**Hand-over note after the customer visit**

The customer builds wafer-handling tools and needs a load port: the unit on the tool's front that takes a closed 300 mm front-opening pod and opens it into the tool's clean air. Room air must never reach the wafers. He needs 400 a year.

**The pod** weighs 4 to 9 kg and holds 25 wafers, 10 mm apart, the lowest 44 mm above the feet of its locating pins. Its base follows SEMI E57 and has a slot in the middle for holding it down. Its door follows SEMI E62: 365 x 307 mm, with two quarter-turn latches 129 mm either side of the middle that need 1.7 N m each.

**The place**
- The overhead vehicle sets the pod down 900 mm over the floor, with the wafers' axis 250 ±10 mm before the tool's wall. Floors vary, so height must adjust by ±10 mm.
- Ports stand side by side, 505 mm apart.
- The wall has six M8 threads, 12 mm deep, at 215 mm either side of the middle and 69, 670 and 1351 mm over the floor. Its opening is 420 mm wide.
- At most 550 mm before the wall. The robot leaves 100 mm behind it.
- At most 80 kg without pod, for the lifting aid.

**The work**
- Open and report which slots are filled within 12 s; close within 10 s.
- Notice a wafer that has slid out far enough to be hit, before anything passes it.
- ISO class 1 at 0.1 µm on the wafers' side. The tool holds 2 to 10 Pa over the room.

**Supplies:** 24 V DC, 6 A at most; air at 0.5 to 0.6 MPa; vacuum at -80 kPa.

**Safety:** operators also load by hand. A finger caught between pod and wall may feel 75 N at most. After a power cut or an emergency stop the pod stays held and nothing drops.

## Design

## What pod and wall settle

The pod's standards fix pins, keys and door; the wall fixes six bolts. I add a bulkhead 15 mm thick. The pod's face is 166 mm before the wafers' axis, so with the axis set down 251 mm before the wall, docking takes 251 - 15 - 166 = 70 mm.

Load cases:
- A 9 kg pod, undocked, stands 236 mm before the bulkhead: 88 N x 0.236 m = 21 N m.
- Both keys together need 3.4 N m, at the lowest air pressure.
- The door's seal pushes a light pod off its pins.

## Getting a door out of a 100 mm space

| Choice | Taken | Rejected, and why |
|---|---|---|
| Door's way out | 45 mm back, then 360 mm down | Hinged back: a door 309 mm high needs about that depth; 100 is free. Upward: drives above the wafers shed dust on them |
| Lowering | Ball screw, servo | Air cylinder: knows only its ends, so it gives no scale for counting wafers |
| Hold-down | Turn first, then pull | One helix for both: the head scrapes along the pod's ledge |
| Docking | Air cylinder at reduced pressure | The same cylinder at 0.5 MPa: 157 N, against 75 allowed |
| Keys | One cylinder, one link | Two rotary drives: they can fall out of step |

The pod's door is 20 mm thick and the bulkhead 15, so 45 mm of retraction leaves 10 mm before the descent. The beam that carries the door then reaches 91 mm behind the wall; the rear cover and its screw heads end at 100.

## Seating the pod, then pulling it down

Three pins centre the pod; four spring plungers report it. A T-shaped latch turns 90° in the pod's base, 1.5 mm clear of the ledge, and stops on a post. The yoke that turned it goes on to 150°, and from 94° to 142° two rollers run down a cam, 3 mm. The head lands halfway, without sliding. The spring then pulls with 161 N. The cam needs 161 N x 3 mm / 0.84 rad = 0.58 N m before friction; the vane drive gives 1.8. The cam ends level, so the clamp holds without air.

The seal pushes with about 32 N, 166.5 mm up: 5.3 N m of tipping. Clamp and a 4 kg pod resist with 200 N x 0.12 m = 24 N m.

## Closing a gap that may hold a finger

A 20 mm cylinder at 1.8 bar pushes with 314 mm² x 0.18 MPa = 57 N. Only 4 mm before the stop does a reed switch close the hold valve's circuit, and the controller can let in full pressure, 157 N, to hold the pod. With the controller alone to keep that order, one fault in it could put 157 N on a finger, 82 too many. The valve's coil takes 25 mA, and the switch bears 50. A switch stuck closed would guard nothing, so the firmware, which is no part of this design, has to refuse to dock if it finds it closed before the pod sets off. Three light beams watch the top and sides of the gap.

## Turning both keys with one cylinder

The link's rollers run 32.5 mm above the key axes, in slotted levers. A 65 mm stroke gives ±45°, a quarter turn. The lever arm is shortest at mid-stroke, where the weaker pull gives 132 N / 2 x 32.5 mm = 2.1 N m a key. Two suction cups hold the pod door meanwhile.

## Lowering and counting

The motor's 0.32 N m through a 24:40 belt and a 10 mm lead gives 335 N, about 290 after losses. Door, lift, mapper and the pod's door are estimated at 20 kg, under 200 N. The motor's spring brake holds them without current.

After 48 mm of descent a frame tips two fingers into the pod, a swing of 48 mm. Their beam crosses each wafer 8 mm inside its edge and sweeps from 38 to 292 mm above the pins' feet; the wafers lie between 44 and 285. At 127 mm/s a wafer 0.775 mm thick covers the whole 0.5 mm beam for 0.275 / 127 = 2 ms, and the sensor answers in 0.5.

## Frame, covers and processes

In steel, the bulkhead alone would weigh about 61 kg with its port opening cut. Aluminium weighs a third of that, and pockets 10 mm deep save more. Slots 29 mm long give ±10 mm of height, set by two jack screws before the bolts are tightened. Two gussets carry the stage: the pod's 21 N m over 126 mm between screw rows is about 165 N.

At 400 a year, milling, turning and laser cutting need no moulds or dies that a change would scrap.

| Pieces | Material | Process |
|---|---|---|
| Bulkhead, stage, lift and door structure, mapper | Aluminium 6061-T6 | Milled, anodised; dock plate left bare |
| Upper panel, lower cover, hood, nose | Steel DC01, 1.2 mm | Laser, folded, powder coated |
| Rear cover, tray, equipment plate, door face | Aluminium 5052-H32 | Laser, folded where needed |
| Locating pins | Stainless 440C | Turned, hardened, ground |
| Latch, cam ring, keys | Stainless 17-4PH, aged | Turned, milled |
| Clamp cup, yoke, collar | Bronze CuSn12 | Turned, milled |
| Key levers, door pins | Stainless 303 | Milled; turned |
| Plungers | Acetal | Turned |

Most milled pieces are shaped from one or two faces; many of the holes in their edges are made in jigs. Sheet parts keep to simple folds.

Bought: rails, ball screw and supports, servo, cylinders, vane drive, valves, sensors, fan, drag chain, bearings and fasteners.

## Order of assembly

1. Rails and sensors on the bulkhead.
2. Lift carriage with door slide and mapper drive, built on the bench; then screw, motor and belt.
3. Stage with slide, cylinder and stops.
4. Door, with keys and levers pinned beforehand; then the mapper's frame.
5. Equipment plate and tray, wired on the bench; then the looms.
6. Hood, dock plate with clamp, nose, covers.
7. Set the door to a docked gauge pod by four screws in wide holes and four jacks.

## Check against the brief

| Target | Verdict |
|---|---|
| 900 mm, ±10 | Met, 863 + 37 = 900; slots give (29 - 9) / 2 = 10 each way |
| Axis 250 ±10 mm before the wall | Met, 251 |
| 505 mm spacing | Met, 472 wide |
| 550 mm before the wall | Met, 486 |
| 100 mm behind it, opening 420 | Depth not shown: 100 nominal leaves nothing for tolerances, so the rear cheeks must become shallower (the beam leaves 5 mm) and the first unit be measured. Width met, 414 |
| M8 threads 12 deep | Met, 8.4 to 11.5 engaged |
| 80 kg | Met by estimate, 66 |
| Open in 12 s, close in 10 | Motions take 7.7 and about 5; valve and sensor delays to be tested |
| Pod of 4 to 9 kg | Lightest met by calculation: clamped, it keeps its seat to about 60 N, against the seal's 32. Heaviest not shown: sag and screw loads, with the stage's own weight, are to be worked out |
| Vacuum at -80 kPa | Grip to be tested; two cups give 2 x 726 mm² x 0.08 MPa = 116 N |
| All 25 slots | Met by geometry |
| Wafer slid out | Met by geometry: seen from 24 mm out; the mapping frame clears one up to 34 mm out |
| Class 1, no room air on the wafers | To be tested; all drives but the keys' cylinder, which is enclosed in the door, sit below the wafers, and the tool's air blows outward through the slots |
| 6 A | Met, 4.2 drive + 1.0 controller + 0.1 fan = 5.3 |
| Keys at 0.5 MPa | Not shown: 2.1 N m before friction against 1.7, so friction may take a fifth at most; to be measured, and a larger bore fitted if it takes more |
| 75 N on a finger | Met by calculation for the static force, 57; a controller fault alone can't let in full pressure, 157, because the dock's reed switch itself breaks the hold valve's circuit until 4 mm before the stop. Impact to be tested |
| Power cut or stop | Brake, level cam and closed-centre valves hold; to be tested |

Also open before release, or to be set on each unit:
- A finger flat on the panel breaks no beam. Only the low force protects it, so the impact test must cover this place.
- The shutting cylinder pulls with 74 N, which its stop screw should take. An empty pod keeps its seat to an estimated 60 N without friction, so a badly set stop could unseat it. The door regulator must go down from 4.3 bar; 3 bar would give 52 N, if friction leaves enough to squeeze the seal.
- The keys have 0.2 mm of room at the docked position, so the docked sensor is set with a 0.1 mm feeler.
- The controller alone keeps the order of the motions, the full docking pressure apart; no catch enforces it. The firmware must be proven against each wrong order.
- Wafers out by less than 24 mm go unseen and are pushed home by the pod door; the customer has yet to say whether he allows that.
- The cover hides the air display and the top 5.5 mm of the vacuum display, so its window must reach higher.

design.py (build123d, millimetres) builds the pieces and their assembly, and ends with product, the parts list, where each made piece names the folder of its shop programs. Its other words: bodies: what moves as one, the first standing still; joins: how the copies of a body hold; joints: a tree, each at 0 in the pose drawn; after: joints that move first; holds_by: the pair that keeps a setting, or hand, or load; lifts_off: kept on by its weight, or free to be pulled out; stops: copies that meet at the end of a range; loops: pins that close a linkage; couples: gears, screws, belts and cables; followers: pushed along until they touch; springs: their two ends; order: each copy with the way it comes from, and how far; show: about six seconds of the product at work; stands: false if it is held, hung or bolted down; mounted: what a wall, door or bench holds; comes_out: pulls right out; along: threaded on before the wire is fixed; bends: pressed aside as the other moves; part_of: the larger machine; carries: the load of its use; yearly: how many are made in a year; spec: the ratings, loads, sizes and flows of such a product; turn: leaves its place by turning; drives: what moves each axis; tools: tool points with their payload; unit: two parts of one bought reducer or screw; harnesses: wires and cables with their ends, holds and runs, cut to length. Part 1 of 9:

FILE: design.py
"""Load port for 300 mm front-opening pods: it clamps, docks, opens and maps a pod."""
import functools
import math
from itertools import accumulate

from build123d import *


# The port hangs on the tool's wall, y = 0, clear of the room's floor; z = 0 is its lower edge.
# A pair of numbers on a face is the two other coordinates, in the order x, y, z.
SIDES = (-1, 1)


def grid(us, vs):
    return [(u, v) for u in us for v in vs]


def pair(half, middle=0):
    return (middle - half, middle + half)


def row(count, pitch, middle=0):
    return [middle + pitch * (k - (count - 1) / 2) for k in range(count)]


def around(centres, offsets):
    return [(u + du, v + dv) for u, v in centres for du, dv in offsets]


def ring(diameter, angles):
    return [(diameter / 2 * math.cos(math.radians(a)), diameter / 2 * math.sin(math.radians(a))) for a in angles]


# ---- Screws and sheet
PITCH = {2: 0.4, 3: 0.5, 4: 0.7, 5: 0.8, 6: 1, 8: 1.25, 10: 1.5}
CLEAR = {2: 2.4, 3: 3.4, 4: 4.5, 5: 5.5, 6: 6.6, 8: 9}
COUNTERBORE = {2: 4.5, 3: 6.5, 4: 8, 5: 10, 6: 11, 8: 15}
SINK = {3: 3.5, 4: 4.5, 5: 5.5, 6: 6.5}
CAP_HEAD = {2: (3.8, 1.5), 3: (5.5, 2.5), 4: (7, 3), 5: (8.5, 4), 6: (10, 5), 8: (13, 6)}  # head, key
BUTTON_HEAD = {3: (5.7, 2), 4: (7.6, 2.5), 5: (9.5, 3)}  # head, key
WASHER = {3: (3.2, 7, 0.5), 4: (4.3, 9, 0.8), 5: (5.3, 10, 1), 6: (6.4, 12, 1.6), 8: (8.4, 16, 1.6)}  # ISO 7089
WIDE_WASHER = (6.4, 17, 3)  # DIN 6340 M6, thick enough to span a wide hole
SUNK_HEAD = 2.24  # times the thread
CLINCH = {3: (4.2, 6.3, 1.5), 4: (5.4, 7.9, 2)}  # hole, body, height
G18, G18_PITCH = 9.73, 0.907  # G1/8
ELBOW = {4: (10.5, 12, 18.5), 6: (12.8, 14, 21)}  # for each tube: body, height of its axis, reach
FITTING_H, UNION_Z = {4: 16.7, 6: 19}, (-14, 22)  # mouths of the straight fittings, and of a panel union
SHEET = 1.2  # covers
CHASSIS = 2  # tray and equipment plate
SEAM = 0.5
PIN_GRIP, RING_GRIP = 0.02, 0.01  # by which seats of pressed pins and of bearing rings are under size
SLIP, LEAD_IN = 0.02, 0.5  # play of a locating fit; chamfer at the mouth of a seat
DOWEL_D, DOWEL_L, DOWEL_IN = 5, 20, 11
RAIL_PIN_D, RAIL_PIN_L, RAIL_PIN_IN = 4, 10, 7  # the first rail of a pair is pushed against these; its carriages pass over them
SLOT_PIN_D, ROLLER_D, ROLLER_PLAY, SLOT_PLAY = 5, 8, 0.04, 0.06  # a pin that drives a slot carries a bronze roller

# ---- Standard faces
LOAD_HEIGHT, FLOOR_GAP = 900, 37  # SEMI E15.1: the pins' feet over the room's floor; the frame's lower edge over that floor
LOAD_Z = LOAD_HEIGHT - FLOOR_GAP
DOCK_STROKE = 70
KINEMATIC_PINS = [(-115, 80), (115, 80), (0, -120)]  # SEMI E57
KINEMATIC_D, KINEMATIC_H, KINEMATIC_R, KINEMATIC_TOUCH, GROOVE_APEX = 12, 13, 15, 4.2, 14.5
POD_FACE, DOOR_MID = 166, 166.5  # SEMI E62: the door's face before the wafers' axis, its middle over the pins' feet
POD_DOOR_W, POD_DOOR_H, POD_DOOR_T = 365, 307, 20
POD_BASE_Z = (2, 10)  # its underside, and the ledge that the clamp takes
KEYS = grid(pair(129), [0])  # SEMI E62
KEY_STEM, KEY_HEAD_L, KEY_HEAD_W, KEY_NECK, KEY_REACH = 5, 13, 4, 4, 8.5
DOOR_PINS = [(70, 105), (-70, -105)]  # SEMI E62
DOOR_PIN_D, DOOR_PIN_PROUD = 9, 11
WAFER_D, WAFER_T, WAFER_1, WAFER_PITCH, WAFER_SLOTS = 300, 0.775, 44, 10, 25
FOOT_BOLTS, JACK_BOLTS, HEAD_BOLTS = [grid(pair(215), [z]) for z in (32, 633, 1314)]  # SEMI E63, M8, 8 to 12 deep in the tool
BOLT_SLOT = 29  # sets the load height by 10 each way

# ---- Bulkhead and foot plate
WIDTH, FOOT_Z, TOP_Z, BULKHEAD_T = 472, 0, 1349, 15
FACE_Y = -BULKHEAD_T
DOOR_Z = LOAD_Z + DOOR_MID
PORT_W, PORT_H, PORT_R = 371, 313, 22
EYE_HOLES = grid(pair(150), [FACE_Y / 2])  # M8 for lifting eyes
POCKET_DEEP, POCKET_R = 10, 12  # between the ribs that carry rails, screw and stage
POCKETS = (grid([(20, 62)], [pair(60, z) for z in row(4, 135, 445)]) + grid([(102, 184)], [pair(57, z) for z in row(3, 129, 408)])
           + grid([pair(72, x) for x in pair(92)], [(790, 836)]) + [(pair(132), (1302, 1339)), ((-50, 56), (115, 168))])
FOOT_T, FOOT_TOP = 3, 63
FOOT_SCREWS = grid(row(3, 100), [43])

# ---- Jacks: two screws stand on pads on the middle wall bolts, and set height and roll before the bolts are tightened
JACK_T, JACK_PAD, JACK_SINK, JACK_BLOCK, JACK_HOLES, HEIGHT_SCREW_L = 14, 22, 5.5, (36, 16), grid(pair(11), [0]), 70
JACK_RISE = 57  # from the bolt to the middle of the block
JACK_BLOCKS = around(JACK_BOLTS, [(0, JACK_RISE)])

# ---- Upper panel, lamps and lower cover
STANDOFF = 18
PANEL_Y = FACE_Y - STANDOFF - SHEET
COVER_Z, SEAM_Z = 48, 701
OPENING_X, OPENING_Z = 204, (845, 1204.5)
REVEAL_GAP = 11  # the three reveals stop short of the upper corners, where the hand beams pass
BODY_X, STAGE_GAP = 183, 3  # half width of stage and lower cover; gap between stage and panel
COVER_Y, COVER_R = -320, 30
PANEL_SCREW_X = 225
PANEL_SCREWS = grid(pair(PANEL_SCREW_X), (816, 1240))
COVER_SCREWS = grid(pair(PANEL_SCREW_X), row(3, 230, 445))
LAMP_Z, LAMP_PITCH, LENS_D = 1276, 30, 15
LAMPS = grid(row(2, LAMP_PITCH, -95) + row(6, LAMP_PITCH, 35), [LAMP_Z])
BOARD_T, BOARD_R = 1.6, 2
LAMP_BOARD, LAMP_STANDOFF = (262, 40), 6
LAMP_BOARD_HOLES = grid(row(3, 125), pair(16))
LAMP_BOARD_SCREWS = around([(0, LAMP_Z)], LAMP_BOARD_HOLES)
LAMP_PLUG, SENDER_PLUG, HAND_PLUGS, SIDE_PLUGS = (-124, 0), (35, -13), grid(pair(95), [-13]), grid(pair(65), [-13])
WINDOW_AT, WINDOW, PANE, PANE_T = (36.5, 578), (202, 41), (220, 60), 3
PANE_HOLES = grid(pair(90), pair(25.5))
PANE_SCREWS = around([WINDOW_AT], PANE_HOLES)
LABEL, LABEL_T, COVER_LABEL_AT, NOSE_LABEL_AT = (98, 35), 0.2, (32.5, 528), (0, -68)
REAR_X, REAR_Y, REAR_Z, REAR_H, REAR_FLANGE, REAR_T = 207, 96.3, 503, 660, 20, 1.5
REAR_REACH = 100  # over the heads of the cover's screws
REAR_HOLES = grid(pair(195), row(3, 240))
REAR_SCREWS = around([(0, REAR_Z)], REAR_HOLES)

# ---- Stage, from the wafers' axis at the pins' feet
STAGE_Y = FACE_Y - POD_FACE - DOCK_STROKE
STAGE = Pos(0, STAGE_Y, LOAD_Z)
STAGE_BACK = FACE_Y - STAGE_Y
DECK_Z, SKIRT_Z = SHEET - 21, SEAM_Z + SEAM - LOAD_Z
NOSE_X, NOSE_Y, NOSE_CORNER_Y, NOSE_SEAM_Y, NOSE_TOP_T, NOSE_TOP_R = 84, -235, -205, -122, 4, 2
FACET_ANGLE = math.degrees(math.atan2(NOSE_CORNER_Y - NOSE_Y, BODY_X - NOSE_X))
NOSE_SCREWS = grid([-129], (-144, -41))
BUTTON_Z, BUTTON_PAD, BUTTON_PLATE, BUTTON_PLATE_T = -70, 46, (70, 52), 4
BUTTON_SCREWS = grid(pair(30), [0])
BUTTON_D, BUTTON_TRAVEL, BUTTON_TAGS, BUTTON_TAG_Z = 19, 2.5, row(3, 4.75), (-37, -30)
FACET = Pos(-(BODY_X + NOSE_X) / 2, (NOSE_Y + NOSE_CORNER_Y) / 2, BUTTON_Z) * Rot(0, 0, -FACET_ANGLE) * Rot(90, 0, 0)
DOCK_T, DOCK_CHAMFER = 16, 0.8
DOCK_OUTLINE = [(69, -157, 6), (69, -190, 2), (117, -190), (162, -171, 3), (162, 149, 6)]  # right half
DOCK_POCKET_DEEP, DOCK_POCKETS = 11, [((0, 150), (96, 139)), ((0, 44), (34, 86)), ((80, 150), (-162, 22)), ((16, 70), (-147, -86)), ((34, 70), (-40, 28))]  # right half
HOOD_WINDOW_X, HOOD_WINDOW_Y = 134, (-82, 143)  # always under the dock plate
HOOD_SCREWS, HOOD_PILLAR = grid(pair(148), (-60, 120)), 65
BASE_Z, BASE_T, BASE_X = DECK_Z - SHEET - HOOD_PILLAR, 15, 178
BASE_UNDER = BASE_Z - BASE_T
BASE_WINDOWS = [((0, 62), (-55, 135)), ((30, 155), (168, 212)), ((30, 150), (-127, -97))]  # right half
BASE_SCREWS, BASE_DOWELS = grid(row(3, 120), [BASE_Z - BASE_T / 2]), grid(pair(60), [BASE_Z - BASE_T / 2])
GUSSET_T, GUSSET_X, GUSSET_ROOT, GUSSET_TIP = 12, 172, 139, 99
GUSSET_BACK_Z, GUSSET_TOP_Y = (-220, -125), row(3, 90, 111)
POST_T, POST_Y, POST_W = 12, -124, 30
POST_X = BODY_X - SHEET - POST_T / 2
POST_HOLES = pair(7)
FLOOR_Z, FLOOR_BACK = SKIRT_Z + 3, -34
FLOOR_SCREWS = grid(pair(POST_X), [POST_Y + y for y in POST_HOLES])

# ---- Guides: rail width, height, waist, hole pitch, hole, counterbore, its depth; carriage height, gap, width, length, block, holes along, across, thread, depth
RAIL_15 = dict(w=15, h=15, waist=11, pitch=60, hole=4.5, head=7.5, sink=5.3, top=28, gap=4.3, wide=34, long=61.4, block=39.4, along=26, across=26, m=4, deep=5)
MINI_15 = dict(w=15, h=10, waist=12.6, pitch=40, hole=3.5, head=6, sink=4.5, top=16, gap=4, wide=32, long=42.1, block=26.7, along=20, across=25, m=3, deep=4)
MINI_15_LONG = dict(MINI_15, long=58.8, block=43.4, along=25)
RAIL_PIN_ASIDE = (RAIL_15["w"] + RAIL_PIN_D) / 2

# ---- Cylinders (ISO 6432 without the rear eye): bore, stroke, caps, their length, body less stroke, nose, its length, rod, shoulder to its thread, thread, port
ROUND_16 = dict(bore=16, stroke=50, d=20, cap=12, dead=52, nose=16, nose_l=17, rod=6, neck=22, thread=16, port=5)
ROUND_20 = dict(bore=20, stroke=80, d=27, cap=16, dead=60, nose=22, nose_l=20, rod=8, neck=24, thread=20, port=G18)
NOSE_PITCH, BARREL_WALL = 1.5, 0.65
COMPACT_W, COMPACT_L, COMPACT_ROD, COMPACT_NECK, COMPACT_PORTS = 29, 45, 8, 4.5, (6, 39)  # compact cylinder 16 x 10
COMPACT_HOLES, COMPACT_PISTON = grid(pair(9), pair(9)), (12, 22)
THIN_NUT = {4: (7, 2.2), 6: (10, 3), 8: (13, 4), 12: (15, 3), 14: (17, 4), 16: (24, 8), 22: (27, 8)}  # across flats, height

# ---- Floating joints: a sleeve is locked on each piston rod, and takes the driven lug between its head and a washer
SLEEVE = {6: (8, 12), 8: (11, 16)}  # for each rod: barrel, head
LUG_T, SLEEVE_HEAD_T, SLEEVE_FLAT_Z, SLEEVE_FLOAT, SLEEVE_END_PLAY = 12, 4, 13, 0.5, 0.1
LUG_SEAT = {size["rod"]: size["neck"] + THIN_NUT[size["rod"]][1] + WASHER[size["rod"]][2] for size in (ROUND_16, ROUND_20)}  # from the cylinder's shoulder

# ---- Sensors
FORK_BASE, FORK_BEAM, FORK_HOLES = 3, 9, grid(pair(9.5), [0])
FORK_W, FORK_LEAD_X, FORK_SOCKET_Z = 13, -8, 3.3  # lead or socket are on the base's edge
BEAM_T, BEAM_HOLES, BEAM_LEAD = 3.5, grid((5, 12), [-5]), (15, -5)
LEAD_D, LEAD_GROOVE = 2.8, (3, 3.2)  # the sensors' own leads; width and depth of a groove that takes one
BEAM_D, MAPPING_BEAM_D = 2, 0.5  # a wafer's edge covers the whole of the mapping beam
FLAG_W, FLAG_HOLES = 8, pair(7)
REED_D, REED_L, REED_RIB, REED_SINK, REED_GROOVE = 4, 22, 2.8, 2.5, 4.6  # reed switch; its axis and its groove's floor lie so far under the face
REED_SCREW_X, REED_SCREW_L, REED_HOLDER_L, REED_HOLDER_OUT = -8, 4, 20, 6.5

# ---- Hand beams: along the top and down both sides of the gap that the docking pod shuts, close behind the panel's skin
HAND_X, HAND_Z = OPENING_X + 2, OPENING_Z[1] - 6
SIDE_BEAM_X, SIDE_BEAM_Z = OPENING_X - 4.5, (OPENING_Z[0] - 3, OPENING_Z[1] + 3)
HAND_BLOCK_W, HAND_BLOCK_T, HAND_BLOCK_Z, HAND_BLOCK_HOLES = 10, STANDOFF - SEAM - BEAM_T, (-5, 37), grid([0], pair(5, 26))  # from the beam
HAND_Y = FACE_Y - HAND_BLOCK_T - BEAM_T / 2
HAND_SENSOR_HOLES, HAND_SCREW_SINK = [(0, u) for u, _ in BEAM_HOLES], 9  # screwed from behind, so that no head stands before the sensor
SENSOR_MIDDLE = sum(u for u, _ in BEAM_HOLES) / 2
SILL_BLOCK_W, SILL_BLOCK_Z, SILL_BLOCK_HOLES, SILL_SENSOR_HOLES = 14, (-27, 5), grid([0], pair(5, -16)), [(u - SENSOR_MIDDLE, 0) for u, _ in BEAM_HOLES]

# ---- Dock slide
SADDLE_X, SADDLE_Y, SADDLE_T = 125, 80, 10
SADDLE_UNDER = BASE_Z + MINI_15["top"]
SADDLE_Z = SADDLE_UNDER + SADDLE_T
DOCK_RAIL_X, DOCK_RAIL_L = 95, 240
DOCK_RAILS = grid(pair(DOCK_RAIL_X), [DOCK_STROKE / 2])
DOCK_RAIL_SCREWS = around(DOCK_RAILS, grid([0], row(6, MINI_15["pitch"])))
DOCK_RAIL_PINS = around(DOCK_RAILS[:1], grid([RAIL_PIN_ASIDE], pair(100)))
DOCK_CARRIAGES = grid(pair(DOCK_RAIL_X), pair(55))
SADDLE_SCREWS = around(DOCK_CARRIAGES, grid(pair(MINI_15["across"] / 2), pair(MINI_15["along"] / 2)))
DOCK_POSTS, DOCK_POST_D = grid(pair(62), pair(58)), 20
SPIGOT_D, SPIGOT_L = 12, 3  # the saddle's posts are squared to the bulkhead once; their spigots bring the dock plate back to that place
DOCK_POST_L = -DOCK_T - SADDLE_Z
PILOT_D, PILOT_L, DRILL_POINT = 8, 7.5, 140
DOCK_AXIS_Z, DOCK_SHOULDER_Y, DOCK_BLOCK_T = -120, -81, 10
DOCK_SPARE = (ROUND_20["stroke"] - DOCK_STROKE) / 2  # the stops end the travel, not the piston
DOCK_BLOCK_HOLES = pair(15)
LUG_Y, LUG_HOLES = DOCK_SHOULDER_Y + DOCK_SPARE + LUG_SEAT[ROUND_20["rod"]], pair(8)
LUG_SCREWS = grid(LUG_HOLES, [LUG_Y + LUG_T / 2])
DOCK_BLOCK_SCREWS = grid(DOCK_BLOCK_HOLES, [DOCK_SHOULDER_Y + DOCK_BLOCK_T / 2])
STOP_T, STOP_H, STOP_REACH, STOP_SCREW_L, STOP_HOLES = 15, 31, 10, 30, grid(pair(11), [0])
STOP_AXIS = MINI_15["top"] + SADDLE_T / 2
STOPS = grid([0], pair(SADDLE_Y + DOCK_STROKE / 2 + STOP_REACH + STOP_T / 2, DOCK_STROKE / 2))
DOCK_TRIPS, DOCK_FLAG_SET = (2, DOCK_STROKE - 0.1), 1.5  # where the flag's edges cut the beams; it is set in its slots with a 0.1 feeler on the stop, for the keys have 0.2 of room
DOCK_SENSORS = grid([-SADDLE_X - SHEET / 2], [trip + side * FLAG_W / 2 for side, trip in zip(SIDES, DOCK_TRIPS)])
SHUTTLE, SHUTTLE_NECK, SHUTTLE_INLETS = (34, 14, 16), 4, grid(pair(10), [0])  # on the cylinder's rear port: full pressure to hold, low pressure to travel
HANGER_X, HANGER_Y = 52, -44  # two standoffs under the saddle take the stage's cables and tubes along
HANGERS = grid(pair(HANGER_X), [HANGER_Y])
PLACEMENT, PRESENCE = [(-115, 45), (115, 45), (-35, -62)], (35, -62)
PLUNGERS = [*PLACEMENT, PRESENCE]
PLUNGER_D, PLUNGER_COLLAR_Z, PLUNGER_TAIL, PLUNGER_RISE, PLUNGER_TRIP = 6, (-11, -9), 3, 4, 2
PLUNGER_ROOM = PLUNGER_D + 4.5
PRESENCE_EXTRA = KINEMATIC_H - POD_BASE_Z[0]  # this plunger rises so much further, and feels a pod that stands on the pins' tips too
PLUNGER_EXTRAS = [0] * len(PLACEMENT) + [PRESENCE_EXTRA]
HOLDER_W, HOLDER_T, HOLDER_LEG, HOLDER_SEAT, HOLDER_SENSOR_Z = 28, 8, 6, 5, -17
PLUNGER_SPRING = dict(wire=0.4, outer=PLUNGER_D, active_coils=8, free_length=20, fitted_length=DOCK_T + HOLDER_SEAT + PLUNGER_COLLAR_Z[0])
PRESENCE_SPRING = dict(PLUNGER_SPRING, wire=0.5, outer=8.5, active_coils=10, free_length=31)

# ---- Clamp: a slotted cup turns a yoke, whose ball detent takes the latch a quarter turn to a stop. Only then do the yoke's two rollers
# run down a helical cam, and pull the standing latch straight onto the pod's ledge through a preloaded spring
CLAMP_SWING, CLAMP_TURN = 150, 90  # of the yoke, and of the latch
CLAMP_PULL, CLAMP_GAP, CLAMP_FORCE = 3, 1.5, 161  # the force changes by 14 N for each millimetre that the pod's ledge is off
LATCH_D, LATCH_TAIL_D, LATCH_HEAD, LATCH_CHAMFERS = 10, 8, (26, 11, 4), (0.4, 1.5)
LATCH_HEAD_Z = POD_BASE_Z[1] + CLAMP_GAP
CLAMP_SINK = LATCH_HEAD_Z + LATCH_HEAD[2] - POD_BASE_Z[0]  # a pod that comes down askew pushes the head out of its way with 7 N at most, until the pins have centred it
CLAMP_PILOT = LATCH_HEAD[0] + 2  # passes the head, so that the clamp is built on the bench
CAM_FLANGE, CAM_FLANGE_T, CAM_D, CAM_BORE, CAM_BORE_L, CAM_H = 54, 5, 36, 23, 12, 9
CAM_RAMP, CAM_BACK = (94, 142), (-12, -26)  # the yoke's turns at the foot and the top of a ramp, and of the steep back of the lobe behind it
CLAMP_LANDS = CAM_RAMP[0] + (CAM_RAMP[1] - CAM_RAMP[0]) * CLAMP_GAP / CLAMP_PULL  # the head meets the ledge
CAM_TOP = DOCK_T + LATCH_HEAD_Z - CLAMP_SINK
CAM_SCREWS = ring(46, (0, 120, 240))
BUSH_D, BUSH_L = 12, 10
CAM_BEARING, CAM_TRACK = (5, 6.9, 11, 5), 12  # 685: bore, inner ring, outside, width; its inner face from the axis
ROLLER_PIN_D, ROLLER_PIN_L, ROLLER_PIN_Y = CAM_BEARING[0], 12, 5.5  # the pins are m6, which is 0.004 to 0.02 tight in the rollers
YOKE_Z, YOKE_T, YOKE_ARM = -DOCK_T - CAM_H + CLAMP_PULL - CAM_BEARING[2] / 2, 9, 9
DETENT_M, DETENT_L, DETENT_X, DETENT_BALL, DETENT_HOLE = 4, 9, 5.2, 2.5, 2  # it carries 0.06 N m; the free latch takes 0.002
DETENT_SINK = (DETENT_BALL - math.sqrt(DETENT_BALL**2 - DETENT_HOLE**2)) / 2
CROSS_PIN_D, CROSS_PIN_L, CROSS_PIN_Z = 3, 16, -18  # it stands out of the latch on one side, between two posts of its own size
CAM_POST_CIRCLE, CAM_POST_IN, CAM_POST_SPARE = 18, 7, 3  # the open latch stands so many degrees off its post
CAM_POST_ASIDE = math.degrees(math.asin(2 * CROSS_PIN_D / CAM_POST_CIRCLE))
CAM_POSTS = ring(CAM_POST_CIRCLE, (-CAM_POST_ASIDE - CAM_POST_SPARE, CLAMP_TURN + CAM_POST_ASIDE))
COLLAR_D, COLLAR_L = 16, 7
PULL_SPRING = dict(wire=2, outer=14.6, active_coils=5, free_length=30, fitted_length=20)
CLAMP_SPRING = dict(wire=0.7, outer=11.8, active_coils=5, free_length=28, fitted_length=20)
LATCH_STEP_Z = YOKE_Z - YOKE_T / 2  # the spring holds a washer against this shoulder, until the yoke pushes it off
COLLAR_Z = LATCH_STEP_Z - WASHER[LATCH_TAIL_D][2] - PULL_SPRING["fitted_length"] - COLLAR_L / 2
LATCH_TAIL_Z = COLLAR_Z - COLLAR_L / 2
CUP_D, CUP_BORE, CUP_HUB = 22, 16.5, 12
CUP_SEAT_Z = LATCH_TAIL_Z - CLAMP_SPRING["fitted_length"]
CUP_Z, CUP_SCREW_Z = (CUP_SEAT_Z - CUP_HUB, YOKE_Z + YOKE_T / 2), CUP_SEAT_Z - CUP_HUB / 2
CUP_SLOT_W, CUP_SLOT_Z = YOKE_ARM + 0.2, LATCH_STEP_Z - CLAMP_SINK - 0.5
VANE_D, VANE_L, VANE_BOSS, VANE_SHAFT, VANE_SHAFT_L, VANE_PORTS, VANE_PORT_Z = 50, 40, 16, 8, 22, (20, 65), -10
VANE_SCREWS = ring(40, (90, 210, 330))
MOUNT_L, MOUNT_BORE, MOUNT_FLOOR = 28, 24, 4

# ---- Lift; what rides on it is measured from the middle of the lift plate
LIFT_Z, LIFT_STROKE = 628, 360
LIFT = Pos(0, 0, LIFT_Z)
LIFT_RAIL_X, LIFT_RAIL_L = 80, 550
LIFT_RAILS = grid(pair(LIFT_RAIL_X), [LIFT_Z - LIFT_STROKE / 2])
LIFT_RAIL_SCREWS = around(LIFT_RAILS, grid([0], row(9, RAIL_15["pitch"])))
LIFT_RAIL_PINS = around(LIFT_RAILS[1:], grid([RAIL_PIN_ASIDE], row(3, 240)))
LIFT_CARRIAGES = grid(pair(LIFT_RAIL_X), pair(55))
LIFT_PLATE_SCREWS = around(LIFT_CARRIAGES, grid(pair(RAIL_15["across"] / 2), pair(RAIL_15["along"] / 2)))
LIFT_PLATE_X, LIFT_PLATE_H, LIFT_PLATE_T = (-112, 100), 180, 12
LIFT_BACK = FACE_Y - RAIL_15["top"]
LIFT_FRONT = LIFT_BACK - LIFT_PLATE_T
LIFT_SENSORS = grid([LIFT_PLATE_X[0] - SHEET / 2], (LIFT_Z - LIFT_STROKE, LIFT_Z))
BUFFER, OVERTRAVEL, BUFFER_BLOCK_T, BUFFER_HOLES = 15, 3, 20, grid(pair(10), [0])
BUFFER_BLOCKS = grid([-LIFT_RAIL_X], pair((LIFT_STROKE + LIFT_PLATE_H + BUFFER_BLOCK_T) / 2 + OVERTRAVEL + BUFFER, LIFT_Z - LIFT_STROKE / 2))
SLOT_RUNOUT = 8  # the blades stay clear of their slots' ends when the lower buffer is squeezed
BUFFER_OUT = RAIL_15["top"] + LIFT_PLATE_T / 2
SCREW_D, SCREW_LEAD, SCREW_L, SCREW_Z = 16, 10, 480, 203
JOURNAL_D, JOURNAL_L, JOURNAL_THREAD, SCREW_END_D, DRIVE_END_L, FREE_END_L = 12, 44, 12, 10, 20, 11
SUPPORT_AXIS, SUPPORT_EAR, FIXED_INNER, FREE_BEARING = 25, 35, 34, (26, 8)  # BK12 and BF12
SCREW_X, SCREW_Y = 135, FACE_Y - SUPPORT_AXIS
FREE_Z = SCREW_Z + SCREW_L + FREE_BEARING[1] / 2
FIXED_HOLES, FREE_HOLES = grid(pair(23), (-21, -8)), grid(pair(23), [0])
SUPPORT_SCREWS = around([(SCREW_X, SCREW_Z)], FIXED_HOLES) + around([(SCREW_X, FREE_Z)], FREE_HOLES)
NUT_D, NUT_L, NUT_FLANGE, NUT_FLANGE_T, NUT_FLATS = 28, 57, 48, 10, 40
NUT_HOLES = ring(38, (0, 45, 135, 180, 225, 315))
NIPPLE_ANGLE, NIPPLE_M, NIPPLE_STUD = -22.5, 6, 5
HOUSING_W, HOUSING_H, HOUSING_TONGUE = 54, 40, 15
HOUSING_SCREWS = grid((62, 88), pair(10))
BELT_PITCH, BELT_W, BELT_TEETH, BELT_SPAN = 3, 9, 75, 64.04
SCREW_PULLEY = dict(teeth=40, flange=42, hub=28, bore=10, m=5)
MOTOR_PULLEY = dict(teeth=24, flange=26, hub=16, bore=8, m=4)
PULLEY_HUB, PULLEY_FLANGE_T, PULLEY_FACE, FLAT = 7.5, 1.2, 10.3, 0.5
PULLEY_Z = SCREW_Z - JOURNAL_L
BELT_Z = PULLEY_Z - PULLEY_HUB - PULLEY_FLANGE_T - PULLEY_FACE / 2
MOTOR_Y, MOTOR_Z, MOTOR_PLATE_T = SCREW_Y - BELT_SPAN, 166, 6
MOTOR_W, MOTOR_L, MOTOR_SPIGOT, MOTOR_FLANGE_T, MOTOR_SHAFT_L = 40, 118, 30, 5, 25
MOTOR_HOLES = ring(46, (45, 135, 225, 315))
MOTOR_SOCKETS = {"motor": ("Mini-Fit 2x3", 9, 56), "encoder": ("Micro-Fit 2x3", -11, 92)}  # housing; aside, and from the flange to the mouth
ARM_X, ARM_W, ARM_H, ARM_L = 82.5, 25, 40, 116
ARM_Z = MOTOR_Z - MOTOR_PLATE_T - ARM_H / 2
ARM_HOLES, TENSION_SLOTS = grid([0], pair(10)), pair(14)
CHAIN_X, CHAIN_R, CHAIN_LINK, CHAIN_OUT, CHAIN_IN, CHAIN_LINKS = -145, 48, 26, (19, 36), (15, 25), (1, 8)
CHAIN_Z = LIFT_Z - CHAIN_LINK * (CHAIN_LINKS[1] + 0.5)  # middle of the loop
CHAIN_Y = [FACE_Y - CHAIN_OUT[0] / 2 - CHAIN_R * k for k in (0, 2)]  # fixed and moving run
CHAIN_HOLES = pair(5.5)
CHAIN_SCREWS = grid([CHAIN_X + x for x in CHAIN_HOLES], [CHAIN_Z + CHAIN_LINK * (CHAIN_LINKS[0] + 0.5)])
CHAIN_END_T, CHAIN_CHEEK, CHAIN_PLAY = 4, 1.5, 0.2
CHAIN_SEAT = FACE_Y - 2 * CHAIN_R - CHAIN_OUT[0] - CHAIN_PLAY - CHAIN_END_T
CHAIN_BRACKET_SCREWS = grid((-94, -80), [0])
COMB_TEETH, COMB_TOOTH, COMB_TIE, COMB_Z = row(5, 6), (3, 16), 9, (1.6, 3.2)  # both end brackets have a comb for ties
CHAIN_TUBES_X, CHAIN_CABLE_X = COMB_TEETH[1], COMB_TEETH[3]

# ---- Door slide
RETRACT = 45  # one stop screw sets the shut door flush, and another ends the stroke
RETRACT_SPARE = (ROUND_16["stroke"] - RETRACT) / 2  # the piston stays so far off either cap
BLADE_T, BLADE_Y, BLADE_Z = 12, -200, (-20, 65)
WEB_T, WEB_Y, WEB_H = 20, -208, 160
WEB_RIGHT = -BLADE_T / 2 - MINI_15["top"]
WEB_LEFT = WEB_RIGHT - WEB_T
WEB_SCREWS, WEB_DOWELS = [grid([WEB_RIGHT - WEB_T / 2], zs) for zs in (row(3, 60), pair(30))]
DOOR_RAIL_L, DOOR_RAIL_Z = 150, (0, 45)
DOOR_RAILS = grid([-132], DOOR_RAIL_Z)
DOOR_RAIL_SCREWS = around(DOOR_RAILS, grid(row(4, MINI_15["pitch"]), [0]))
DOOR_RAIL_PINS = around(DOOR_RAILS[:1], grid(pair(60), [-RAIL_PIN_ASIDE]))
DOOR_CARRIAGES = grid((-180, -125), DOOR_RAIL_Z)
BLADE_SCREWS = around(DOOR_CARRIAGES, grid(pair(MINI_15["along"] / 2), pair(MINI_15["across"] / 2)))
RETRACT_Z, RETRACT_SHOULDER_Y, RETRACT_BLOCK_T, RETRACT_BLOCK_X, RETRACT_BLOCK_HOLES = -40, -150, 8, 16, pair(12)
RETRACT_BLOCK_SCREWS = grid([RETRACT_SHOULDER_Y + RETRACT_BLOCK_T / 2], [RETRACT_Z + z for z in RETRACT_BLOCK_HOLES])
EAR_Y = RETRACT_SHOULDER_Y + RETRACT_SPARE + LUG_SEAT[ROUND_16["rod"]]
RETRACT_STOP, RETRACT_STOP_L = (0, RETRACT_Z - 10), 30
SHUT_STOP_DROP, SHUT_STOP_L = 22, 40  # in the cylinder's block, under its axis
SHUT_STOP = (0, RETRACT_Z - SHUT_STOP_DROP)
DOOR_SLOT_W, DOOR_SLOT_Z = 16, (-28, 82)  # passes the blade and the tubes on it
BEAM_W, BEAM_THICK, BEAM_TOP, DUCT_W, DUCT_DEEP = 80, 20, -80, 16, 12  # its top from the door's middle
BEAM_FOOT_SCREWS, BEAM_DOWELS = [grid([0], row(count, pitch, 22)) for count, pitch in ((3, 22), (2, 70))]
DUCT_COVER_W, DUCT_COVER_Z, DUCT_COVER_SCREWS = 40, (105, 245), grid(pair(14), (120, 230))
TIE_HOLE_D, TIE_HOLES = 4.5, grid((-98, -30), [BLADE_Z[1] - 5])

# ---- Mapper
MAPPER_STROKE, MAPPER_LEVER, MAPPER_START, MAPPER_END = 10, 132, 48, 302  # the lift's travel between which it is in the pod
MAPPER_TILT = math.degrees(math.atan2(MAPPER_STROKE, MAPPER_LEVER))
PIVOT_Y, PIVOT_Z, PIVOT_GAP = -100, -60, 2
PIVOT_BEARING = (10, 12.9, 19, 5)  # F6800: bore, inner ring, outside, width
BEARING_FLANGE = 1  # high and wide; flanged bearings share one bore, which is cut right through
PIVOT_THREAD, PIVOT_THREAD_L = 8, 14
MAPPER_BLADE_T, MAPPER_BLADE_H, TAIL_H, TAIL_ROOT, TAIL_TAPER = 10, 30, 16, 20, 97
MAPPER_X = WEB_LEFT - PIVOT_GAP - MAPPER_BLADE_T / 2
MAPPER_SLOT_W, MAPPER_SLOT_Z = 14, (-82, -30)
MAPPER_STOP_ARM, MAPPER_STOP_W, MAPPER_STOP_T, MAPPER_STOP_L = 96, 24, 10, 20  # its screw meets the blade's tail, and sets how far the fingers go in
MAPPER_STOP_AT, MAPPER_STOP_HOLES = (MAPPER_X, PIVOT_Y - MAPPER_STOP_ARM), grid([WEB_RIGHT - WEB_T / 2 - MAPPER_X], pair(6))
TAIL_EDGE = (MAPPER_BLADE_H - (MAPPER_BLADE_H - TAIL_H) * (MAPPER_STOP_ARM - TAIL_ROOT) / TAIL_TAPER) / 2
MAPPER_STOP_REACH = WEB_H / 2 + PIVOT_Z - MAPPER_STOP_ARM * math.sin(math.radians(MAPPER_TILT)) - TAIL_EDGE * math.cos(math.radians(MAPPER_TILT))
CLEVIS_Y, CLEVIS_W, CLEVIS_TOP, CLEVIS_ROOF = PIVOT_Y - MAPPER_LEVER, 20, 21, 6
MAPPER_BRACKET_Z, MAPPER_BRACKET_T = PIVOT_Z + CLEVIS_TOP + COMPACT_NECK + COMPACT_L, 8
MAPPER_BRACKET_SCREWS = grid([WEB_RIGHT - WEB_T / 2], (32, 56))
FRAME_X, FRAME_Y, FRAME_BAR_T, FRAME_ARM, FRAME_TOP, FRAME_HEAD_T = 188, 51, 15, (12, 20), 561, 6
FRAME_BAR_HOLES, FRAME_HEAD_HOLES = pair(7), pair(5)
FRAME_NOTCH, FRAME_PLAY, FRAME_HEEL = 1.5, 0.1, 6  # the blade sits in a notch of the bar, and the bar in one of each arm: screwed up against one flank, they square the frame
FRAME_ARM_SCREWS = grid([FRAME_Y + FRAME_BAR_T / 2], [PIVOT_Z + z for z in FRAME_BAR_HOLES])
FRAME_HEAD_SCREWS = grid(pair(FRAME_X + FRAME_ARM[0] / 2), [FRAME_Y + FRAME_ARM[1] / 2 + y for y in FRAME_HEAD_HOLES])
MAPPER_SPAN, FINGER_W, FINGER_TIP, MAPPER_BEAM_Y = 220, 12, 5, 9
LEAD_Y, ARM_GROOVE_Z = 4, (35, 595)  # the mapping sensors' leads are taped into grooves of blade, bar and arms
PROTRUSION_Z = pair(PORT_H / 2 + 8, DOOR_Z)
PROTRUSION_SINK = 9  # its sensors are sunk in the bulkhead's back, as near the pod as they can be
PROTRUSION_Y = BEAM_T / 2 - PROTRUSION_SINK
PROTRUSION_POCKETS, PROTRUSION_POCKET_R = grid([(-12, 36)], [pair(16, z) for z in PROTRUSION_Z]), 6
PROTRUSION_LEAD_X, PROTRUSION_WAY_W, PROTRUSION_WAY_R = 28, 10, 4.5  # the leads are sunk too, clear of pod door and mapper; their plugs pass slots that hood and panel hide
PROTRUSION_CHANNELS, PROTRUSION_SLOTS = [[(pair(PROTRUSION_WAY_W / 2, PROTRUSION_LEAD_X), sorted((z + side * near, z + side * 49))) for side, z in zip(SIDES, PROTRUSION_Z)] for near in (0, 25)]

# ---- Port door, from the middle of its face
DOOR = Pos(0, FACE_Y, DOOR_Z)
DOOR_W, DOOR_H, DOOR_R, DOOR_WALL = 367, 309, 20, 10
DOOR_FACE_T, DOOR_FLOOR, DOOR_BACK, DOOR_LID_T = 3, 8, 40, 2
SEAL_W, SEAL_T, SEAL_INSET = 2.5, 4, 2  # extra soft silicone foam: a squeeze of a quarter takes 10 kPa, 32 N in all; the clamped pod keeps its seat up to 60 N without friction
FACE_SCREWS = grid(pair(160), pair(120)) + grid([0], (130, 60))
LID_SCREWS = grid(pair((DOOR_W - DOOR_WALL) / 2), row(3, 115)) + grid(pair(90), pair((DOOR_H - DOOR_WALL) / 2))
# The door is set to a docked gauge pod from behind: four screws in wide holes give height, side and roll, and draw it onto four jacks that give tilt and yaw
DOOR_FLOAT, DOOR_JACK_GAP, DOOR_JACK_M, DOOR_JACK_L = 1.5, 1, 8, 20
BEAM_Y = FACE_Y + DOOR_BACK + DOOR_JACK_GAP
BEAM_PAD_W, BEAM_HEAD_SINK = 72, 9
BEAM_HEAD_W = BEAM_PAD_W - 2 * (DOOR_FLOAT + SEAM)
BEAM_HEAD_SCREWS, DOOR_JACKS = [grid(pair(21), pair(half, -117.5)) for half in (11.5, 29.5)]
SUCKER_D, SUCKER_SEAT, SUCKER_BASE, SUCKER_SQUEEZE, SUCKER_BOSS = 32, 7, 1.5, 0.3, 14
DOOR_PIN_NECK, DOOR_PIN_THREAD, DOOR_PIN_PITCH = 12, 10, 1
TEE_AT, TEE_REACH, TEE_T, TEE_HOLE = (2, DOOR_FLOOR + 5.5, -57), 18, 11, (9, -9)
TEE_SCREWS = around([TEE_AT[::2]], [TEE_HOLE])
KEY_BEARING = (8, 10.6, 16, 5)  # F688: bore, inner ring, outside, width
KEY_BLOCK, KEY_BLOCK_HOLES = (46, 24, 16), grid(pair(17), [0])
KEY_HOLE = KEY_HEAD_L + 1  # passes the head: key, bearings and lever are pinned on the bench, and go in as one
LEVER_Y = DOOR_FLOOR + KEY_BLOCK[2]
LEVER_W, LEVER_T, LEVER_BOSS, LEVER_PLAY, LEVER_PIN_D = 16, 7, 0.4, 0.1, 3
KEY_TORQUE = 1700  # SEMI E62, N mm at each key
KEY_TURN, LATCH_STROKE, LATCH_SET = 90, 65, 2  # the rod's thread sets the keys upright, with so much to spare each way; a stop screw ends their turn
YOKE = LATCH_STROKE / 2  # the link's pins run this far above the keys
LINK_Y, LINK_T, LINK_W = LEVER_Y + 8, 3, 18  # the link and its long carriage bear the cylinder's stall on one key
LINK_PINS, LINK_ROLLER_L, LINK_PIN_HEAD = around(KEYS, [(-YOKE, YOKE)]), 5, (7.5, 1.5)
LINK_PIN_L, LINK_PIN_GRIP = LINK_T + LINK_ROLLER_L + 0.2, 0.04  # a turned pin scatters more than a ground one
LINK_RAIL_L, LINK_RAIL_Y = 140, LINK_Y - MINI_15["top"]
LINK_RAIL_SCREWS = grid(row(4, MINI_15["pitch"]), [YOKE])
LATCH_AXIS_Y, LATCH_AXIS_Z, LATCH_SHOULDER_X = 23.5, -27, -30
LATCH_BLOCK, LATCH_BLOCK_HOLES, LATCH_BLOCK_SINK = (18, 31, 47), pair(17.5), 5.5
LATCH_BLOCK_SCREWS = grid([LATCH_SHOULDER_X + LATCH_BLOCK[0] / 2], [LATCH_AXIS_Z + z for z in LATCH_BLOCK_HOLES])
DOG_X, DOG_H, DOG_HOLES = LATCH_SHOULDER_X + LATCH_SET + LUG_SEAT[ROUND_20["rod"]], 30, pair(10.5)
LINK_SCREWS = around([(-YOKE, YOKE)], grid(pair(MINI_15_LONG["along"] / 2), pair(MINI_15_LONG["across"] / 2)))
DOG_SCREWS = grid([DOG_X + LUG_T / 2], [LATCH_AXIS_Z + z for z in DOG_HOLES])
LATCH_STOP, LATCH_STOP_AT, LATCH_STOP_HOLES, LATCH_STOP_L = (10, 24, 26), (97, LATCH_AXIS_Z - 12), grid([0], pair(8)), 30
LATCH_STOP_SCREWS = around([LATCH_STOP_AT], LATCH_STOP_HOLES)
CUP_TUBE_X = 88  # the upper cup's tube is tied between the dog's end of travel and its stop

# ---- Tray, equipment plate and what they carry
TRAY_Z, TRAY_X, TRAY_Y, TRAY_FLANGE = 73, 178, -315, 28
TRAY_TOP = TRAY_Z + CHASSIS
TRAY_SCREWS = grid(row(3, 130), [TRAY_Z + 18])
FAN_AT, FAN_W, FAN_T, FAN_BORE, FAN_HUB, FAN_FLANGE, FAN_BLADES = (-20, -150), 80, 25, 76.4, 35, 4, 7
FAN_HOLES = grid(pair(35.75), pair(35.75))
FAN_SCREWS = around([FAN_AT], FAN_HOLES)
GUARD_SLOT, GUARD_PITCH, GUARD_SLOTS = 5, 8, 9
SOCKET_Y = -290
AIR_UNION, VACUUM_UNION, POWER_SOCKET, FUSE_AT, SWITCH_AT = [(x, SOCKET_Y) for x in (116, 88, 62, 34, 143)]
UNION_D, POWER_D, FUSE_D, SWITCH_CUT = 14, 16, 12, (19.2, 12.9)
SUB_D_25, SUB_D_9 = dict(shell=39, holes=47, poles=25), dict(shell=17, holes=25, poles=9)
SUB_D_PITCH, SUB_D_ROWS, SUB_D_BACK = 2.77, 2.84, 10
POWER_PINS, POWER_PIN_L = ring(7.6, (90, 210, 330)), 12  # earth, plus and minus
FUSE_TAGS, FUSE_TAG_Z, SWITCH_TAGS, SWITCH_TAG_Z = pair(3), (28, 35), pair(3.5), (-17, -11)
SUB_D_SHELL_L, SUB_D_CUT = 6, (3.5, 11.4)  # IEC 60807-3, mounted from behind: the cut-out passes the plug's shell
JACK_D, JACK_PITCH, JACK_FLATS, JACK_STUD, JACK_L = 2.84, 0.635, 4.75, 6, SUB_D_SHELL_L - CHASSIS  # 4-40 UNC; they end flush with the socket
PARALLEL_SOCKETS, SERIAL_SOCKET = grid((-125, -62), [SOCKET_Y]), (-8, SOCKET_Y)
JACK_SCREWS = around(PARALLEL_SOCKETS, grid(pair(SUB_D_25["holes"] / 2), [0])) + around([SERIAL_SOCKET], grid(pair(SUB_D_9["holes"] / 2), [0]))
EARTH_SCREWS = grid((48, 20), [-269])  # for the inlet, and for the bond to the rail
BAY_Y, BAY_TOP, BAY_FLANGE = -258, 693, 24  # front of the equipment plate

BAY_BACK = BAY_Y + CHASSIS
BAY_FOOT_SCREWS, BAY_TOP_SCREWS = grid(row(3, 120), [BAY_Y + 15]), grid(pair(GUSSET_X), [678])
TRAY_NUTS = FAN_SCREWS + BAY_FOOT_SCREWS + EARTH_SCREWS
TAG_T, TAG_L, TAG_AXIS = 0.8, 18, 2.5  # ring terminal
BOARD_AT, BOARD, BOARD_STANDOFF = (-90, 433), (160, 120), 12
BOARD_HOLES = grid(row(3, 75), pair(55))
SENSOR_PLUGS = grid(row(11, 12, -6), [39])  # stage 2, frame and lift 7, gauges 2
VALVE_PLUG, DUMP_PLUG, RELAY_PLUG = grid([70], (14, -8, -22))
POWER_PLUG, (DRIVE_PLUG, *TOOL_PLUGS) = (-63, -44), grid((-36, 13, 33, 52), [-50.5])  # these four face the wireway; to the tool: parallel, handshake, serial
DRIVE_AT, DRIVE, DRIVE_HOLES, DRIVE_SOCKET_Z = (7.5, 232), (118, 75, 34), grid(pair(54), [0]), 17
DRIVE_SOCKETS = {"supply": ("pluggable 5.08 3", -30, 1), "signals": ("JST PHD 10", 30, 1), "motor": ("Mini-Fit 2x3", 35, -1), "encoder": ("Micro-Fit 2x3", 16, -1)}  # housing, along the drive, below or above
DIN_AT, DIN_L, DIN_W, DIN_H, DIN_T, DIN_HOLES = (-100, 232), 85, 35, 7.5, 1, grid(pair(25), [0])  # EN 60715
END_STOP, TERMINAL, FUSE_TERMINAL, RELAY = (9.5, 50, 35), (5.2, 65, 47.5), (8.2, 72, 56), (22, 68, 55)  # along the rail, across it, out from the plate
MODULES = {"left": END_STOP, "earth": TERMINAL, "0 V": TERMINAL, "fan fuse": FUSE_TERMINAL, "24 V": TERMINAL, "drive fuse": FUSE_TERMINAL, "relay": RELAY, "right": END_STOP}
MODULE_EDGES = [0, *accumulate(width for width, _, _ in MODULES.values())]
MODULE_X = {name: (left + right - MODULE_EDGES[-1]) / 2 for name, left, right in zip(MODULES, MODULE_EDGES, MODULE_EDGES[1:])}
LOW_CLAMP, HIGH_CLAMP, CLAMP_DEEP, RELAY_CLAMPS = 17, 31, 8, pair(3.5)  # where wires enter; the relay's high clamps are its coil above and its feedback contact below
DRIVE_CONTACT, DUMP_CONTACT, SAFE_CONTACT = RELAY_CONTACTS = row(3, 7)  # its low clamps
WIREWAY_W, WIREWAY_H, WIREWAY_T, WIREWAY_SLOT, WIREWAY_PITCH = 25, 40, 1.5, 8, 20
WIREWAY_X, WIREWAY_Z, WIREWAY_L = -82.5, (140, 325), 180  # one below and one above rail and drive; a riser joins their left ends
RISER_AT, RISER_L = (WIREWAY_X - (WIREWAY_L - WIREWAY_W) / 2, sum(WIREWAY_Z) / 2), WIREWAY_Z[1] - WIREWAY_Z[0] - WIREWAY_W
WIREWAYS, WIREWAY_HOLES, RISER_HOLES = grid([WIREWAY_X], WIREWAY_Z), pair(70), pair(60)
WIREWAY_SCREWS = around(WIREWAYS, grid(WIREWAY_HOLES, [0])) + around([RISER_AT], grid([0], RISER_HOLES))
REGULATOR_AT, REGULATOR_W, REGULATOR_OUT, REGULATOR_HOLES = (98, 313), 30, 20, grid(pair(20), [28])
SHUT_OFF_AT = (REGULATOR_AT[0] + REGULATOR_W / 2 + ELBOW[6][1], 210)  # in line with the regulator's inlet
SHUT_OFF_L, SHUT_OFF_W, SHUT_OFF_HOLES = 48, 18, grid(pair(15), [0])
DUMP, DUMP_COIL, DUMP_HOLES = (30, 26, 32), 22, [(-10, 19), (10, -19)]
DUMP_AT = (REGULATOR_AT[0] - (REGULATOR_W + DUMP[0]) / 2 - 2 * ELBOW[6][1], 380)  # its inlet stands over the regulator's outlet
GROMMET, SMALL_GROMMET = (40, 32, 45), (16, 12, 19)  # hole, bore and lips: they pass the plugs
EDGE_STRIP_L, EDGE_STRIP_H, EDGE_STRIP_WALL = 320, 6, 1  # on the plate's upper edge, which the looms and the stage's tubes cross
MOTOR_GROMMET_AT, FAN_GROMMET_AT, GAUGE_GROMMET_AT = (48, 134), (-35, 104), (-42, -286)
MANIFOLD_AT, MANIFOLD, MANIFOLD_HOLES, MANIFOLD_WINDOW = (90, 453), (130, 50, 20), grid(pair(59), pair(19)), (98, 28)
STATIONS, PORT_PITCH, PORT_D, GALLERY_D, GALLERY_Z = row(7, 14), 6, 2.5, 5, 13  # hold, dock, clamp, latch, retract, mapper, vacuum
OUTLETS, GALLERIES = [(STATIONS[0], PORT_PITCH)] + grid(STATIONS[1:-1], pair(PORT_PITCH)) + [(STATIONS[-1], PORT_PITCH)], row(3, 2 * PORT_PITCH)
GALLERY_L, GALLERY_M, GALLERY_TAP, VENT_Z = MANIFOLD[0] / 2 + STATIONS[-2] + 3, 6, 8, 7.5
VALVE, VALVE_COIL, VALVE_HOLES, VALVE_PORTS = (10, 42, 20), 20, grid([0], pair(18)), grid([0], row(5, PORT_PITCH))
GASKET, GASKET_T, GASKET_SEAT = (7, 31), 1, 0.8
GAUGE_X, GAUGE_Y, GAUGE_Z, GAUGE_FLANGE = (-95, 150), -306, (538, 658), 20
GAUGE_SCREWS = grid((-80, 135), (GAUGE_Z[0] - 12, GAUGE_Z[1] + 12))
GAUGES, GAUGE_W, GAUGE_DEEP = grid([63], (592, 633)), 30, 25  # vacuum, and above the window the air
GAUGE_SLOT_AT, GAUGE_SLOT = (105, 590), (17, 7)
BAY_SCREWS = around([DRIVE_AT], DRIVE_HOLES) + around([REGULATOR_AT], REGULATOR_HOLES) + around([SHUT_OFF_AT], SHUT_OFF_HOLES) + around([DUMP_AT], DUMP_HOLES)
BAY_NUTS = BAY_SCREWS + around([DIN_AT], DIN_HOLES) + WIREWAY_SCREWS + around([MANIFOLD_AT], MANIFOLD_HOLES) + GAUGE_SCREWS
DEVICE_FOOT = 3

# ---- Sensor hubs: one on the saddle and one on the lift gather the leads there, so that a single cable has to bend
HUB, HUB_HOLES, HUB_STANDOFF = (76, 36), grid(pair(34), pair(14)), 6
HUB_TRUNK, HUB_PLUGS = (-12, -8), grid(row(8, 8), [6])
STAGE_HUB_AT, LIFT_HUB_AT = (0, 56), (-110, 37)  # on the saddle's top; on the web's left face

# ---- What holds tubes and cables
CLIP_T, CLIP_W, CLIP_REACH, CLIP_END, CLIP_TAP = 1.2, 10, 8, 5, 8  # nylon P-clips: band, bundle to screw, screw to end; depth of their threads
TRUNK_D, STAGE_TUBES_D, CLAMP_TUBES_D, TWIN_D, CABLE_D, SENSOR_CABLE_D = 13, 11, 8, 6, 5, 3  # their sizes
TIE_MOUNT, TIE_MOUNT_FLOOR, TIE_WAY, TIE_MOUNT_TAP = (16, 10, 6.5), 1.5, (5.2, 1.7), 6  # screw-on saddles for ties: size, floor under the screw, the tie's way, thread
TIE_SLOT, TIE_SLOT_ASIDE = (2.5, 6), 2  # in sheet, two slots leave a bridge for a tie; they lie beside the bundle, so that it rests on no cut edge
STAGE_POST_AT, LIFT_POST_AT = (-28, 20), (-115, 70)  # standoffs to tie to: under the saddle, by its window; on the web, toward the drag chain
SHROUD_WALL, SHROUD_PLAY = 1, 0.2
HOUSINGS = {"JST GH 3": (5, 4.2, 3), "JST PH 2": (5.8, 4.5, 4.5), "JST PH 3": (7.8, 4.5, 4.5), "JST PHD 10": (11.8, 5, 4.5),  # along the row, across it, into the socket
            "Micro-Fit 2x3": (9.9, 6.9, 6), "Mini-Fit 2x3": (13.8, 9.6, 9), "pluggable 5.08 3": (15.3, 15, 8)}

# ---- Ways of the tubes and cables
TRUNK_X, TRUNK_Y, WING_X = 127, -212, -210  # seven tubes: down the equipment plate, over the tray, up inside the cover's wing
STAGE_TUBES_X = 118  # five tubes: up the equipment plate's back
STAGE_LOOM_X, FRAME_LOOM_X, LOOM_Z, LOOM_X = -150, -120, (545, 670), -140  # two looms go up its front; the second goes on under the base plate, and down the bulkhead
SLACK_CLIP_Y, SLACK_Z, SLACK_CABLE_X = STAGE_Y + HANGER_Y, LOAD_Z + SADDLE_UNDER - HOOD_PILLAR, -135  # the loops to the stage roll back by half its stroke
SLACK_ENDS = {d: side * (HANGER_X - d / 2 - CLIP_REACH) for side, d in zip(SIDES, (CABLE_D, CLAMP_TUBES_D))}
LAMP_CABLE_X, SILL_LEAD_X, PANEL_CLIPS_Z = (-187.5, -210.5), 229, row(3, 145, 1015)  # beside the jack, and behind the upper panel
HAND_CLIPS = [(185, 1248), (135, 1236)]  # right half
LIFT_CABLE_X, LIFT_GROOVE_Z, LIFT_GROOVE = LIFT_SENSORS[0][0] + FORK_LEAD_X, (280, 520), 4  # the lower lift sensor's lead is taped into a groove, on the loom's side of the flag's track
MOTOR_CLIP_AT, MOTOR_CLIP_LEG, CABLE_POST_L = (90, -184), (1, -1, 0), 45

# ---- Plugs of the boards, with their nets from pin 1 on; each board numbers them J1, J2 and so on in this order
V24, SAFE, V5, GND = "+24V", "+24V_SAFE", "+5V", "GND"  # SAFE has passed the interlock relay
LAMP_LINES = [f"LAMP{k}" for k in range(1, len(LAMPS) + 1)]
STAGE_LINES = ["PLACED1", "UNCLAMPED", "CLAMPED", "PLACED3", "PRESENT", "PLACED2"]  # in the order of the hubs' inputs
LIFT_LINES = ["MAPPER_IN", "MAPPER_OUT", "WAFER", None, "DOOR_IN", "DOOR_OUT", "LATCH_IN", "LATCH_OUT"]  # the mapping sender only takes current
VALVE_NETS = {"hold": ["HOLD", "HOLD_FEED"], **{name: [f"{name.upper()}_A", f"{name.upper()}_B", SAFE] for name in ("dock", "clamp", "latch", "retract", "mapper", "vacuum")}}
ORDERS, STATES = ["LOAD", "UNLOAD", "HAND_CLEAR", "RESET"], ["POD_PRESENT", "DOOR_OPEN", "FAULT"]
E84_IN, E84_OUT = ["VALID", "CS_0", "CS_1", "AM_AVBL", "TR_REQ", "BUSY", "COMPT", "CONT"], ["L_REQ", "U_REQ", "READY", "HO_AVBL", "ES"]
